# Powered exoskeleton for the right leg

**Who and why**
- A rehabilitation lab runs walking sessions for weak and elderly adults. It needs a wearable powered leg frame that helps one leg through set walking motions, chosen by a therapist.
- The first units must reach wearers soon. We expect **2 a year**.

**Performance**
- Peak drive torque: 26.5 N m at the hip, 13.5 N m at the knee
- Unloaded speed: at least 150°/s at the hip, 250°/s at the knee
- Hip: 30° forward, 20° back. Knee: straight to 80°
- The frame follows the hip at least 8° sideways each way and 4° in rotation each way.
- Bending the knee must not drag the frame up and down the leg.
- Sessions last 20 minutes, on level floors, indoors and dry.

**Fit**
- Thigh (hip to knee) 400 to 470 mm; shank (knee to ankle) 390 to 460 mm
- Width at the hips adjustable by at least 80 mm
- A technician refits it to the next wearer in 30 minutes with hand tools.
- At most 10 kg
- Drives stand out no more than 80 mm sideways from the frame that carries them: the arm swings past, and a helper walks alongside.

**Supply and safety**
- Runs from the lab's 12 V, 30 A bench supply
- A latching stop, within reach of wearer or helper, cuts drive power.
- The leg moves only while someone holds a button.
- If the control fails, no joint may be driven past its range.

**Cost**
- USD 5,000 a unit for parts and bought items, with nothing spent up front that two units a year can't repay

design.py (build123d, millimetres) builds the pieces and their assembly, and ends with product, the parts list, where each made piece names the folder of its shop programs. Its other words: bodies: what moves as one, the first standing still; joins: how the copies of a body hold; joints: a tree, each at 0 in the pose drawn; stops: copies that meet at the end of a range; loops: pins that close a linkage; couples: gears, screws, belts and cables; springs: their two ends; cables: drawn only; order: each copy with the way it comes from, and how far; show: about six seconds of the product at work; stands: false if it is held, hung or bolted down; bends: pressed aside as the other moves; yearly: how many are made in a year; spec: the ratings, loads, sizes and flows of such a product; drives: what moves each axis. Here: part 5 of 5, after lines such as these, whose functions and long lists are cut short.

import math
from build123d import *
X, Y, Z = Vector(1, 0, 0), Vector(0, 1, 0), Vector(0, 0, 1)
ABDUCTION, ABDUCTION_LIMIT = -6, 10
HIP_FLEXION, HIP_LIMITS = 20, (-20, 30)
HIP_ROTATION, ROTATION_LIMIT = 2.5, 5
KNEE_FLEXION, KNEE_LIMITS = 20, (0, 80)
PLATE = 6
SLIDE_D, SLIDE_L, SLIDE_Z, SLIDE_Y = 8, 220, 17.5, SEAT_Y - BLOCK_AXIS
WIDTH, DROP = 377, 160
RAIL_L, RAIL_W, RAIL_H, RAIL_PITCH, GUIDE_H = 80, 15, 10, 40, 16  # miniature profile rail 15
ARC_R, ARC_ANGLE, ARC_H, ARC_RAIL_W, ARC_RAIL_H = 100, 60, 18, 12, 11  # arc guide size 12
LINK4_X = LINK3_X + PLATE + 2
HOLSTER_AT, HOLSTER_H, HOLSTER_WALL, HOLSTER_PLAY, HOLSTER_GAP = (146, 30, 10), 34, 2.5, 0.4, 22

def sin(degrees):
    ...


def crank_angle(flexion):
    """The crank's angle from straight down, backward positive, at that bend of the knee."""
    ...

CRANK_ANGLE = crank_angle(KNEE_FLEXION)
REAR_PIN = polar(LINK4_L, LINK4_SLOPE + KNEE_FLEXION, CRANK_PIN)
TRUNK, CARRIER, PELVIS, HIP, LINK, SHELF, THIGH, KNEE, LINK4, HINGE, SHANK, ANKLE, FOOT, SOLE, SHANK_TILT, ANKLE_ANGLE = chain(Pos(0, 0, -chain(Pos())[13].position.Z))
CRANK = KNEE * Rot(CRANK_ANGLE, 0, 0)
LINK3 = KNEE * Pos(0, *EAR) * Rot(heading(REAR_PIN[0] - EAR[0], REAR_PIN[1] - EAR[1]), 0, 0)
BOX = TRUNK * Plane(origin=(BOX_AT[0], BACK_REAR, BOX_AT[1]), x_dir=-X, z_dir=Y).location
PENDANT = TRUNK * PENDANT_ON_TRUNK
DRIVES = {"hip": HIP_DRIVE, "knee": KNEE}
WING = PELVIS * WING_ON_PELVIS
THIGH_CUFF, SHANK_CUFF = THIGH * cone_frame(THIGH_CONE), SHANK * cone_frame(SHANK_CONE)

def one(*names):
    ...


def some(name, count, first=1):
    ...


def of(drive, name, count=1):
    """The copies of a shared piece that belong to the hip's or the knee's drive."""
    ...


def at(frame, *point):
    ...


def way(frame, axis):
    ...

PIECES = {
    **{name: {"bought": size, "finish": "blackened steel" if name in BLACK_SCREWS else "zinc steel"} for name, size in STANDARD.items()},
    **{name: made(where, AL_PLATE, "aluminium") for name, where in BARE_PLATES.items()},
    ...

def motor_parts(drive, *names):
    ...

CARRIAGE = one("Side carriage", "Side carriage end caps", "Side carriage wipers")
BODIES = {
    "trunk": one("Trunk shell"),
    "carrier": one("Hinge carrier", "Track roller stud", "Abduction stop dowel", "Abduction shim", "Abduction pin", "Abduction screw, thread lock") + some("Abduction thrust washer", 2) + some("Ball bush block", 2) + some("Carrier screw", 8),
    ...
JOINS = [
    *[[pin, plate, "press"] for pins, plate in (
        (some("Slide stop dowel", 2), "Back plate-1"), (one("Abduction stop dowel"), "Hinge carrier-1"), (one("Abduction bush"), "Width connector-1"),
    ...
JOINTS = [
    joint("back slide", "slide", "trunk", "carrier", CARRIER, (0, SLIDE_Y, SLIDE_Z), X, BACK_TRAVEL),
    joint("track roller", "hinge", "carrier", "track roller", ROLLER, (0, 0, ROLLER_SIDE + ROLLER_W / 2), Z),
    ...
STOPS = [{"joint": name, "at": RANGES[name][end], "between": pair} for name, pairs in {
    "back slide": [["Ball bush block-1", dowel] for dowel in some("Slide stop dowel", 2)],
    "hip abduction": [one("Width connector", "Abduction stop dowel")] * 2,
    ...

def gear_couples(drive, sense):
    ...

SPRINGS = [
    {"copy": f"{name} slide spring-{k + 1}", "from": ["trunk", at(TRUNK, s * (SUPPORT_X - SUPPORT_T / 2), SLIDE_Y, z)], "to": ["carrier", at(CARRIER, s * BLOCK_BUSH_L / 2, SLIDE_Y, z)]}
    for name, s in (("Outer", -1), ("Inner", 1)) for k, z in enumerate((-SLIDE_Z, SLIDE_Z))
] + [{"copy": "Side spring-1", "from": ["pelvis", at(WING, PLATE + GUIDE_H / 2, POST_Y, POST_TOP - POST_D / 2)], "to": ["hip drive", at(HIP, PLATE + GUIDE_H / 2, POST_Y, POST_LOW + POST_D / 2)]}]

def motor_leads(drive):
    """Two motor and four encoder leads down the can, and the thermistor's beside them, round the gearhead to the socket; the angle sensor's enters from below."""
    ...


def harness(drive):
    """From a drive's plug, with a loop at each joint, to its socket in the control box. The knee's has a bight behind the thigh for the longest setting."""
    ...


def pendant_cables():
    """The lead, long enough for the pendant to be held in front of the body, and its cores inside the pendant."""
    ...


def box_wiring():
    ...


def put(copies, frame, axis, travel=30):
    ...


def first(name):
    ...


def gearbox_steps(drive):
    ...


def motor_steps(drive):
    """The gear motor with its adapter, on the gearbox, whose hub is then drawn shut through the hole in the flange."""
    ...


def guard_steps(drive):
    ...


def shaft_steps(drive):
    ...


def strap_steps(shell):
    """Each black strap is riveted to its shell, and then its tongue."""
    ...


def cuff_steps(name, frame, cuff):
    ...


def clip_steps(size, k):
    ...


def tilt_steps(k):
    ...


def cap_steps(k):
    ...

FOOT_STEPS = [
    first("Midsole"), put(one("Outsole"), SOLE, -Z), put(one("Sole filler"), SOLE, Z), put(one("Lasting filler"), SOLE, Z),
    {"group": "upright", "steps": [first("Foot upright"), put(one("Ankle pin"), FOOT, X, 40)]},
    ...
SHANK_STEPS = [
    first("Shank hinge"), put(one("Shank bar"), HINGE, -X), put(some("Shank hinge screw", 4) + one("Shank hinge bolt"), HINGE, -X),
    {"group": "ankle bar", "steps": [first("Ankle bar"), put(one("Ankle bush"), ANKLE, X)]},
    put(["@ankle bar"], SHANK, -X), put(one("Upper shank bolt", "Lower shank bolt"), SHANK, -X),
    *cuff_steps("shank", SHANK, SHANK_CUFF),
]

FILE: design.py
KNEE_STEPS = [
    first("Knee drive bracket"), put(one("Knee bush"), KNEE, X),
    *gearbox_steps("knee"),
    put(one("Knee wedge"), KNEE, X), put(one("Thigh extension"), KNEE, X), put(some("Wedge screw", 4), THIGH, X),
    {"group": "crank", "steps": [first("Knee crank"), put(one("Crank pin"), CRANK, X), put(["Knee pin screw, thread lock-2"], CRANK, -X)]},
    put(["@crank"], KNEE, X), *shaft_steps("knee"),
    {"group": "link 3", "steps": [
        first("Knee link 3"), put(one("Ear pin"), LINK3, -X, 40), put(one("Knee pin set screw"), LINK3, -Y), put(["Knee pin cap-4"], LINK3, X), put(one("Knee pin screw, thread lock"), LINK3, X),
        put(one("Rear pin"), LINK3, X), put(["Knee pin screw, thread lock-3"], LINK3, -X)]},
    put(["@link 3"], KNEE, X, 50), *cap_steps(1),
    {"group": "link 4", "steps": [first("Knee link 4"), put(some("Knee bush", 2, 2), LINK4, -X), put(some("Connector block", 2), LINK4, -X), put(some("Connector block screw", 4), LINK4, X)]},
    put(["@link 4"], KNEE, X, 50), *cap_steps(2), *cap_steps(3),
]
HIP_STEPS = [
    first("Thigh shelf"), put(one("Clevis"), SHELF, -Z), put(some("Clevis screw", 4), SHELF, Z), put(one("Arc rail"), SHELF, Z), put(some("Arc rail screw", 3), SHELF, Z),
    {"put": one("Arc carriage"), "turn": {"at": at(SHELF, ARC_R, 0, 0), "axis": way(SHELF, Z), "angle": ARC_ANGLE}, "from": way(SHELF, Z), "travel": 30},
    put(some("Arc stop spacer", 2), SHELF, Z), put(some("Arc stop screw", 2), SHELF, Z), put(one("Hip output link"), LINK, Z), put(some("Arc carriage screw", 4), LINK, Z),
    {"group": "hip drive", "steps": [
        first("Hip drive bracket"), put(["Spring post-2"], HIP, X), *gearbox_steps("hip"),
        put(one("Lower side rail"), HIP, X), put(some("Lower rail screw, thread lock", 4), HIP, X), *motor_steps("hip")]},
    put(["@hip drive"], HIP, -X, 60), *shaft_steps("hip"), put(one("Lower side carriage"), HIP, Z, RAIL_L),
]
BOX_STEPS = [
    put(one("Control box"), BOX, Z, 60), put(some("Box spring washer", 4), BOX, Z, 50), put(some("Box screw", 4), BOX, Z, 50),
    put(one("Controller board", "Motor controller"), BOX, Z, 50), put(some("Board screw", 8), BOX, Z, 50),
    put(one("Hip socket", "Knee socket"), BOX, -Y, 20), put(one("Hip socket nut", "Knee socket nut"), BOX, Y, 14), put(some("Motor fuse", 2), BOX, Z, 30),
    put(one("Supply socket", "Pendant socket"), BOX, -X, 20), put(one("Supply socket nut", "Pendant socket nut"), BOX, X, 14),
    put(one("Fuse holder"), BOX, -X, 40), put(one("Fuse holder nut"), BOX, X, 34), put(one("Logic fuse"), BOX, X, 10),
    put(one("Stop relay"), BOX, Z, 50), put(["Board screw-9"], BOX, Z, 50),
    put(one("Control box lid"), BOX, Z), put(some("Lid screw", 4), BOX, Z),
]
PENDANT_STEPS = [
    first("Pendant case"), put(one("Emergency stop body", "Emergency stop head"), PENDANT, Y, 40), put(one("Emergency stop nut"), PENDANT, -Y, 14), put(one("Emergency stop contacts"), PENDANT, -Y, 10),
    put(one("Pendant gland"), PENDANT, -Y, 20), put(one("Pendant gland nut"), PENDANT, Y, 10),
    put(some("Push button", 2), PENDANT, -Z), put(some("Push button nut", 2), PENDANT, Z),
    put(one("Pendant lid"), PENDANT, Z), put(some("Pendant screw", 4), PENDANT, Z),
]
ORDER = [
    first("Back plate"), put(some("Slide stop dowel", 2), TRUNK, Y),
    {"group": "back slide", "steps": [
        first("Hinge carrier"), put(one("Abduction stop dowel"), TRUNK, Y), put(one("Track roller stud", "Track roller"), TRUNK, Z), put(some("Ball bush block", 2), TRUNK, -Y), put(some("Carrier screw", 8), TRUNK, Y),
        put(some("Slide shaft", 2), TRUNK, X, SLIDE_L), put(some("Outer slide spring", 2), TRUNK, -X, SLIDE_L), put(some("Inner slide spring", 2), TRUNK, X, SLIDE_L),
        put(["Shaft support-1"], TRUNK, -X), put(["Shaft support-2"], TRUNK, X), put(some("Slide shaft set screw", 4), TRUNK, Y)]},
    put(["@back slide"], TRUNK, Y), put(some("Support screw", 4), TRUNK, -Y), put(one("Torque track"), TRUNK, Z, 70), put(some("Track screw", 4), TRUNK, -Y),
    put(one("Trunk shell"), TRUNK, -Y), put(some("Trunk shell washer", 6), TRUNK, -Y), put(some("Trunk shell screw", 6), TRUNK, -Y),
    *strap_steps("trunk"),
    *BOX_STEPS,
    {"group": "connector", "steps": [first("Width connector"), put(one("Abduction bush"), PELVIS, -Y)]},
    put(one("Abduction thrust washer"), PELVIS, Y), put(["@connector"], PELVIS, Y), put(["Abduction thrust washer-2", "Abduction shim-1"], PELVIS, Y), put(one("Abduction pin"), PELVIS, Y), put(one("Abduction screw, thread lock"), PELVIS, Y),
    {"group": "side bracket", "steps": [
        first("L-bracket"), put(some("Rail dowel", 4) + some("Tab dowel", 2) + one("Side stop dowel", "Spring post"), WING, -X), put(one("Side rail"), WING, -X), put(some("Side rail screw", 2), WING, -X), put(CARRIAGE, WING, Z, RAIL_L)]},
    put(["@side bracket"], PELVIS, Y, 20), put(some("Width bolt", 4), PELVIS, Y),
    {"group": "hip", "steps": HIP_STEPS},
    put(one("Side spring"), WING, -X), put(["@hip"], HIP, -X, 60), put(some("Carriage washer", 4), HIP, -X), put(some("Carriage screw", 4), HIP, -X),
    # Both carriages' screws are tightened once the slide has been run from end to end, which sets the two rails parallel
    put(some("Lower carriage screw, thread lock", 4), WING, X),
    *guard_steps("hip"),  # it covers one of the side carriage's screws
    {"group": "thigh", "steps": [
        first("Thigh bar"), put(some("Thigh knuckle", 2), THIGH, -X), put(some("Knuckle screw", 4), THIGH, X),
        {"group": "knee", "steps": KNEE_STEPS}, put(["@knee"], THIGH, -X, 20), put(some("Thigh bolt", 2), THIGH, -X), *motor_steps("knee"), *guard_steps("knee"),
        *cuff_steps("thigh", THIGH, THIGH_CUFF), *clip_steps("Small", 1)]},
    put(["@thigh"], THIGH, -Z),
    *tilt_steps(0),
    {"group": "shank", "steps": SHANK_STEPS},
    put(["@shank"], LINK4, -Z),
    *tilt_steps(1),
    {"group": "foot", "steps": FOOT_STEPS},
    put(["@foot"], ANKLE, X, 40), put(one("Ankle washer"), ANKLE, -X), put(one("Ankle nut"), ANKLE, -X),
    *clip_steps("Large", 1), *clip_steps("Large", 2), put(one("Hip plug", "Knee plug"), BOX, -Y, 15),
    {"group": "pendant", "steps": PENDANT_STEPS}, {"put": ["@pendant"], "path": [way(TRUNK, Z * HOLSTER_H), way(TRUNK, X * 60)]}, put(one("Pendant plug"), BOX, -X, 15),
]


def stride(seconds, hip, knee, ankle, abduction=ABDUCTION, rotation=HIP_ROTATION, lift=0):
    swing = abduction - ABDUCTION
    return {"seconds": seconds, "move": {
        "hip": hip - HIP_FLEXION, "knee": round(crank_angle(knee) - CRANK_ANGLE, 1), "ankle": round(ankle - ANKLE_ANGLE, 1),
        "hip abduction": swing, "hip rotation": rotation - HIP_ROTATION, "back slide": round(DROP * sin(swing), 1), "side slide": lift}}


product = {
    "name": "Powered lower limb exoskeleton, right leg",
    "yearly": 2,
    "stands": False,  # the wearer holds it, at the trunk, both cuffs and the sandal
    "pieces": PIECES,
    "bodies": BODIES,
    "joins": JOINS,
    "joints": JOINTS,
    "stops": STOPS,
    "loops": [{"between": ["knee link 3", "knee link 4"], "at": at(KNEE, LINK4_X + PLATE / 2, *REAR_PIN), "axis": way(KNEE, X)}],
    "couples": gear_couples("hip", 1) + gear_couples("knee", -1) + [{"follows": "track roller", "drive": "back slide", "between": one("Track roller", "Torque track"), "friction": True}],
    "springs": SPRINGS,
    # With the toes far up, the shell's hem presses the leather aside; each buffer gives before the link meets its lug
    "bends": [one("Ankle strap", "Shank shell")] + [[buffer, link] for drive, link in zip(DRIVES, one("Hip output link", "Knee crank")) for buffer in of(drive, "Stop buffer", 2)],
    # Peak is the stall torque and speed the free speed. The lasting torque is taken as a third of the peak
    # The knee's torque, speed and range are those of its crank. The linkage gives the knee 9 N m at peak when straight, 11.3 at 20 degrees and 13.5 or more from 60
    "drives": [
        {"joint": "hip", "by": motor_parts("hip", "motor stator", "motor rotor"), "rated": 8.8, "peak": 26.5, "speed": 180, "brake": False},
        {"joint": "knee", "by": motor_parts("knee", "motor stator", "motor rotor"), "rated": 4.5, "peak": 13.5, "speed": 354, "brake": False},
    ],
    # Motor rail: 12 V, 30 A from a bench supply at the supply socket, through the 30 A fuse and the stop relay to the motor controller.
    # Logic rail: 12 V, 0.3 A from behind that fuse, through a 1 A fuse of its own to the controller board, whose module gives 5 V, 0.1 A to the sensors.
    # Hip and knee motors, 20 A at stall: channels 1 and 2 of the motor controller, 45 A each, through a resettable fuse each and the two power cores of their harness.
    # In walking each channel is limited to 12 A, which is 16 N m at the hip. One at a time may take the full 20 A for a second, while the other is held to 9 A
    # Hip and knee encoders, angle sensors and thermistors: the controller board's two drive inputs, through the six signal cores of the same harness.
    # The angle sensor gives each joint's angle at power-up, with no homing move; above 70 C on its can a motor's current is folded back.
    # Pendant: the controller board's pendant input, through its six-core lead. One contact of the emergency stop and the run button's contact lie in series with the stop relay's coil, so pressing the one or letting go of the other cuts the motor rail,
    # as pulling the plug does; the stop's other contact tells the controller board, which reads the run button from the coil's line. The mode button picks the preset motion.
    # The module's USB socket, for programs and logging, is reached through the box's right wall.
    "cables": motor_leads("hip") + motor_leads("knee") + [harness("hip"), harness("knee")] + pendant_cables() + box_wiring(),
    "order": ORDER,
    "show": [
        stride(0.9, hip=-18, knee=25, ankle=18, abduction=-4, rotation=-3, lift=6),
        stride(0.7, hip=8, knee=65, ankle=5, abduction=4, rotation=0, lift=14),
        stride(0.7, hip=28, knee=40, ankle=18, abduction=0, rotation=4, lift=10),
        stride(0.6, hip=24, knee=4, ankle=2, lift=4),
        stride(0.9, hip=-18, knee=25, ankle=18, abduction=-4, rotation=-3, lift=6),
        stride(1.2, hip=29, knee=78, ankle=19, abduction=2, lift=10),
        stride(1.0, hip=HIP_FLEXION, knee=KNEE_FLEXION, ankle=ANKLE_ANGLE),
    ],
    "spec": {"grams": 8600, "volts": 12, "loads": [{"joint": "hip", "newton_metres": 26.5}, {"joint": "knee", "newton_metres": 13.5}]},
}
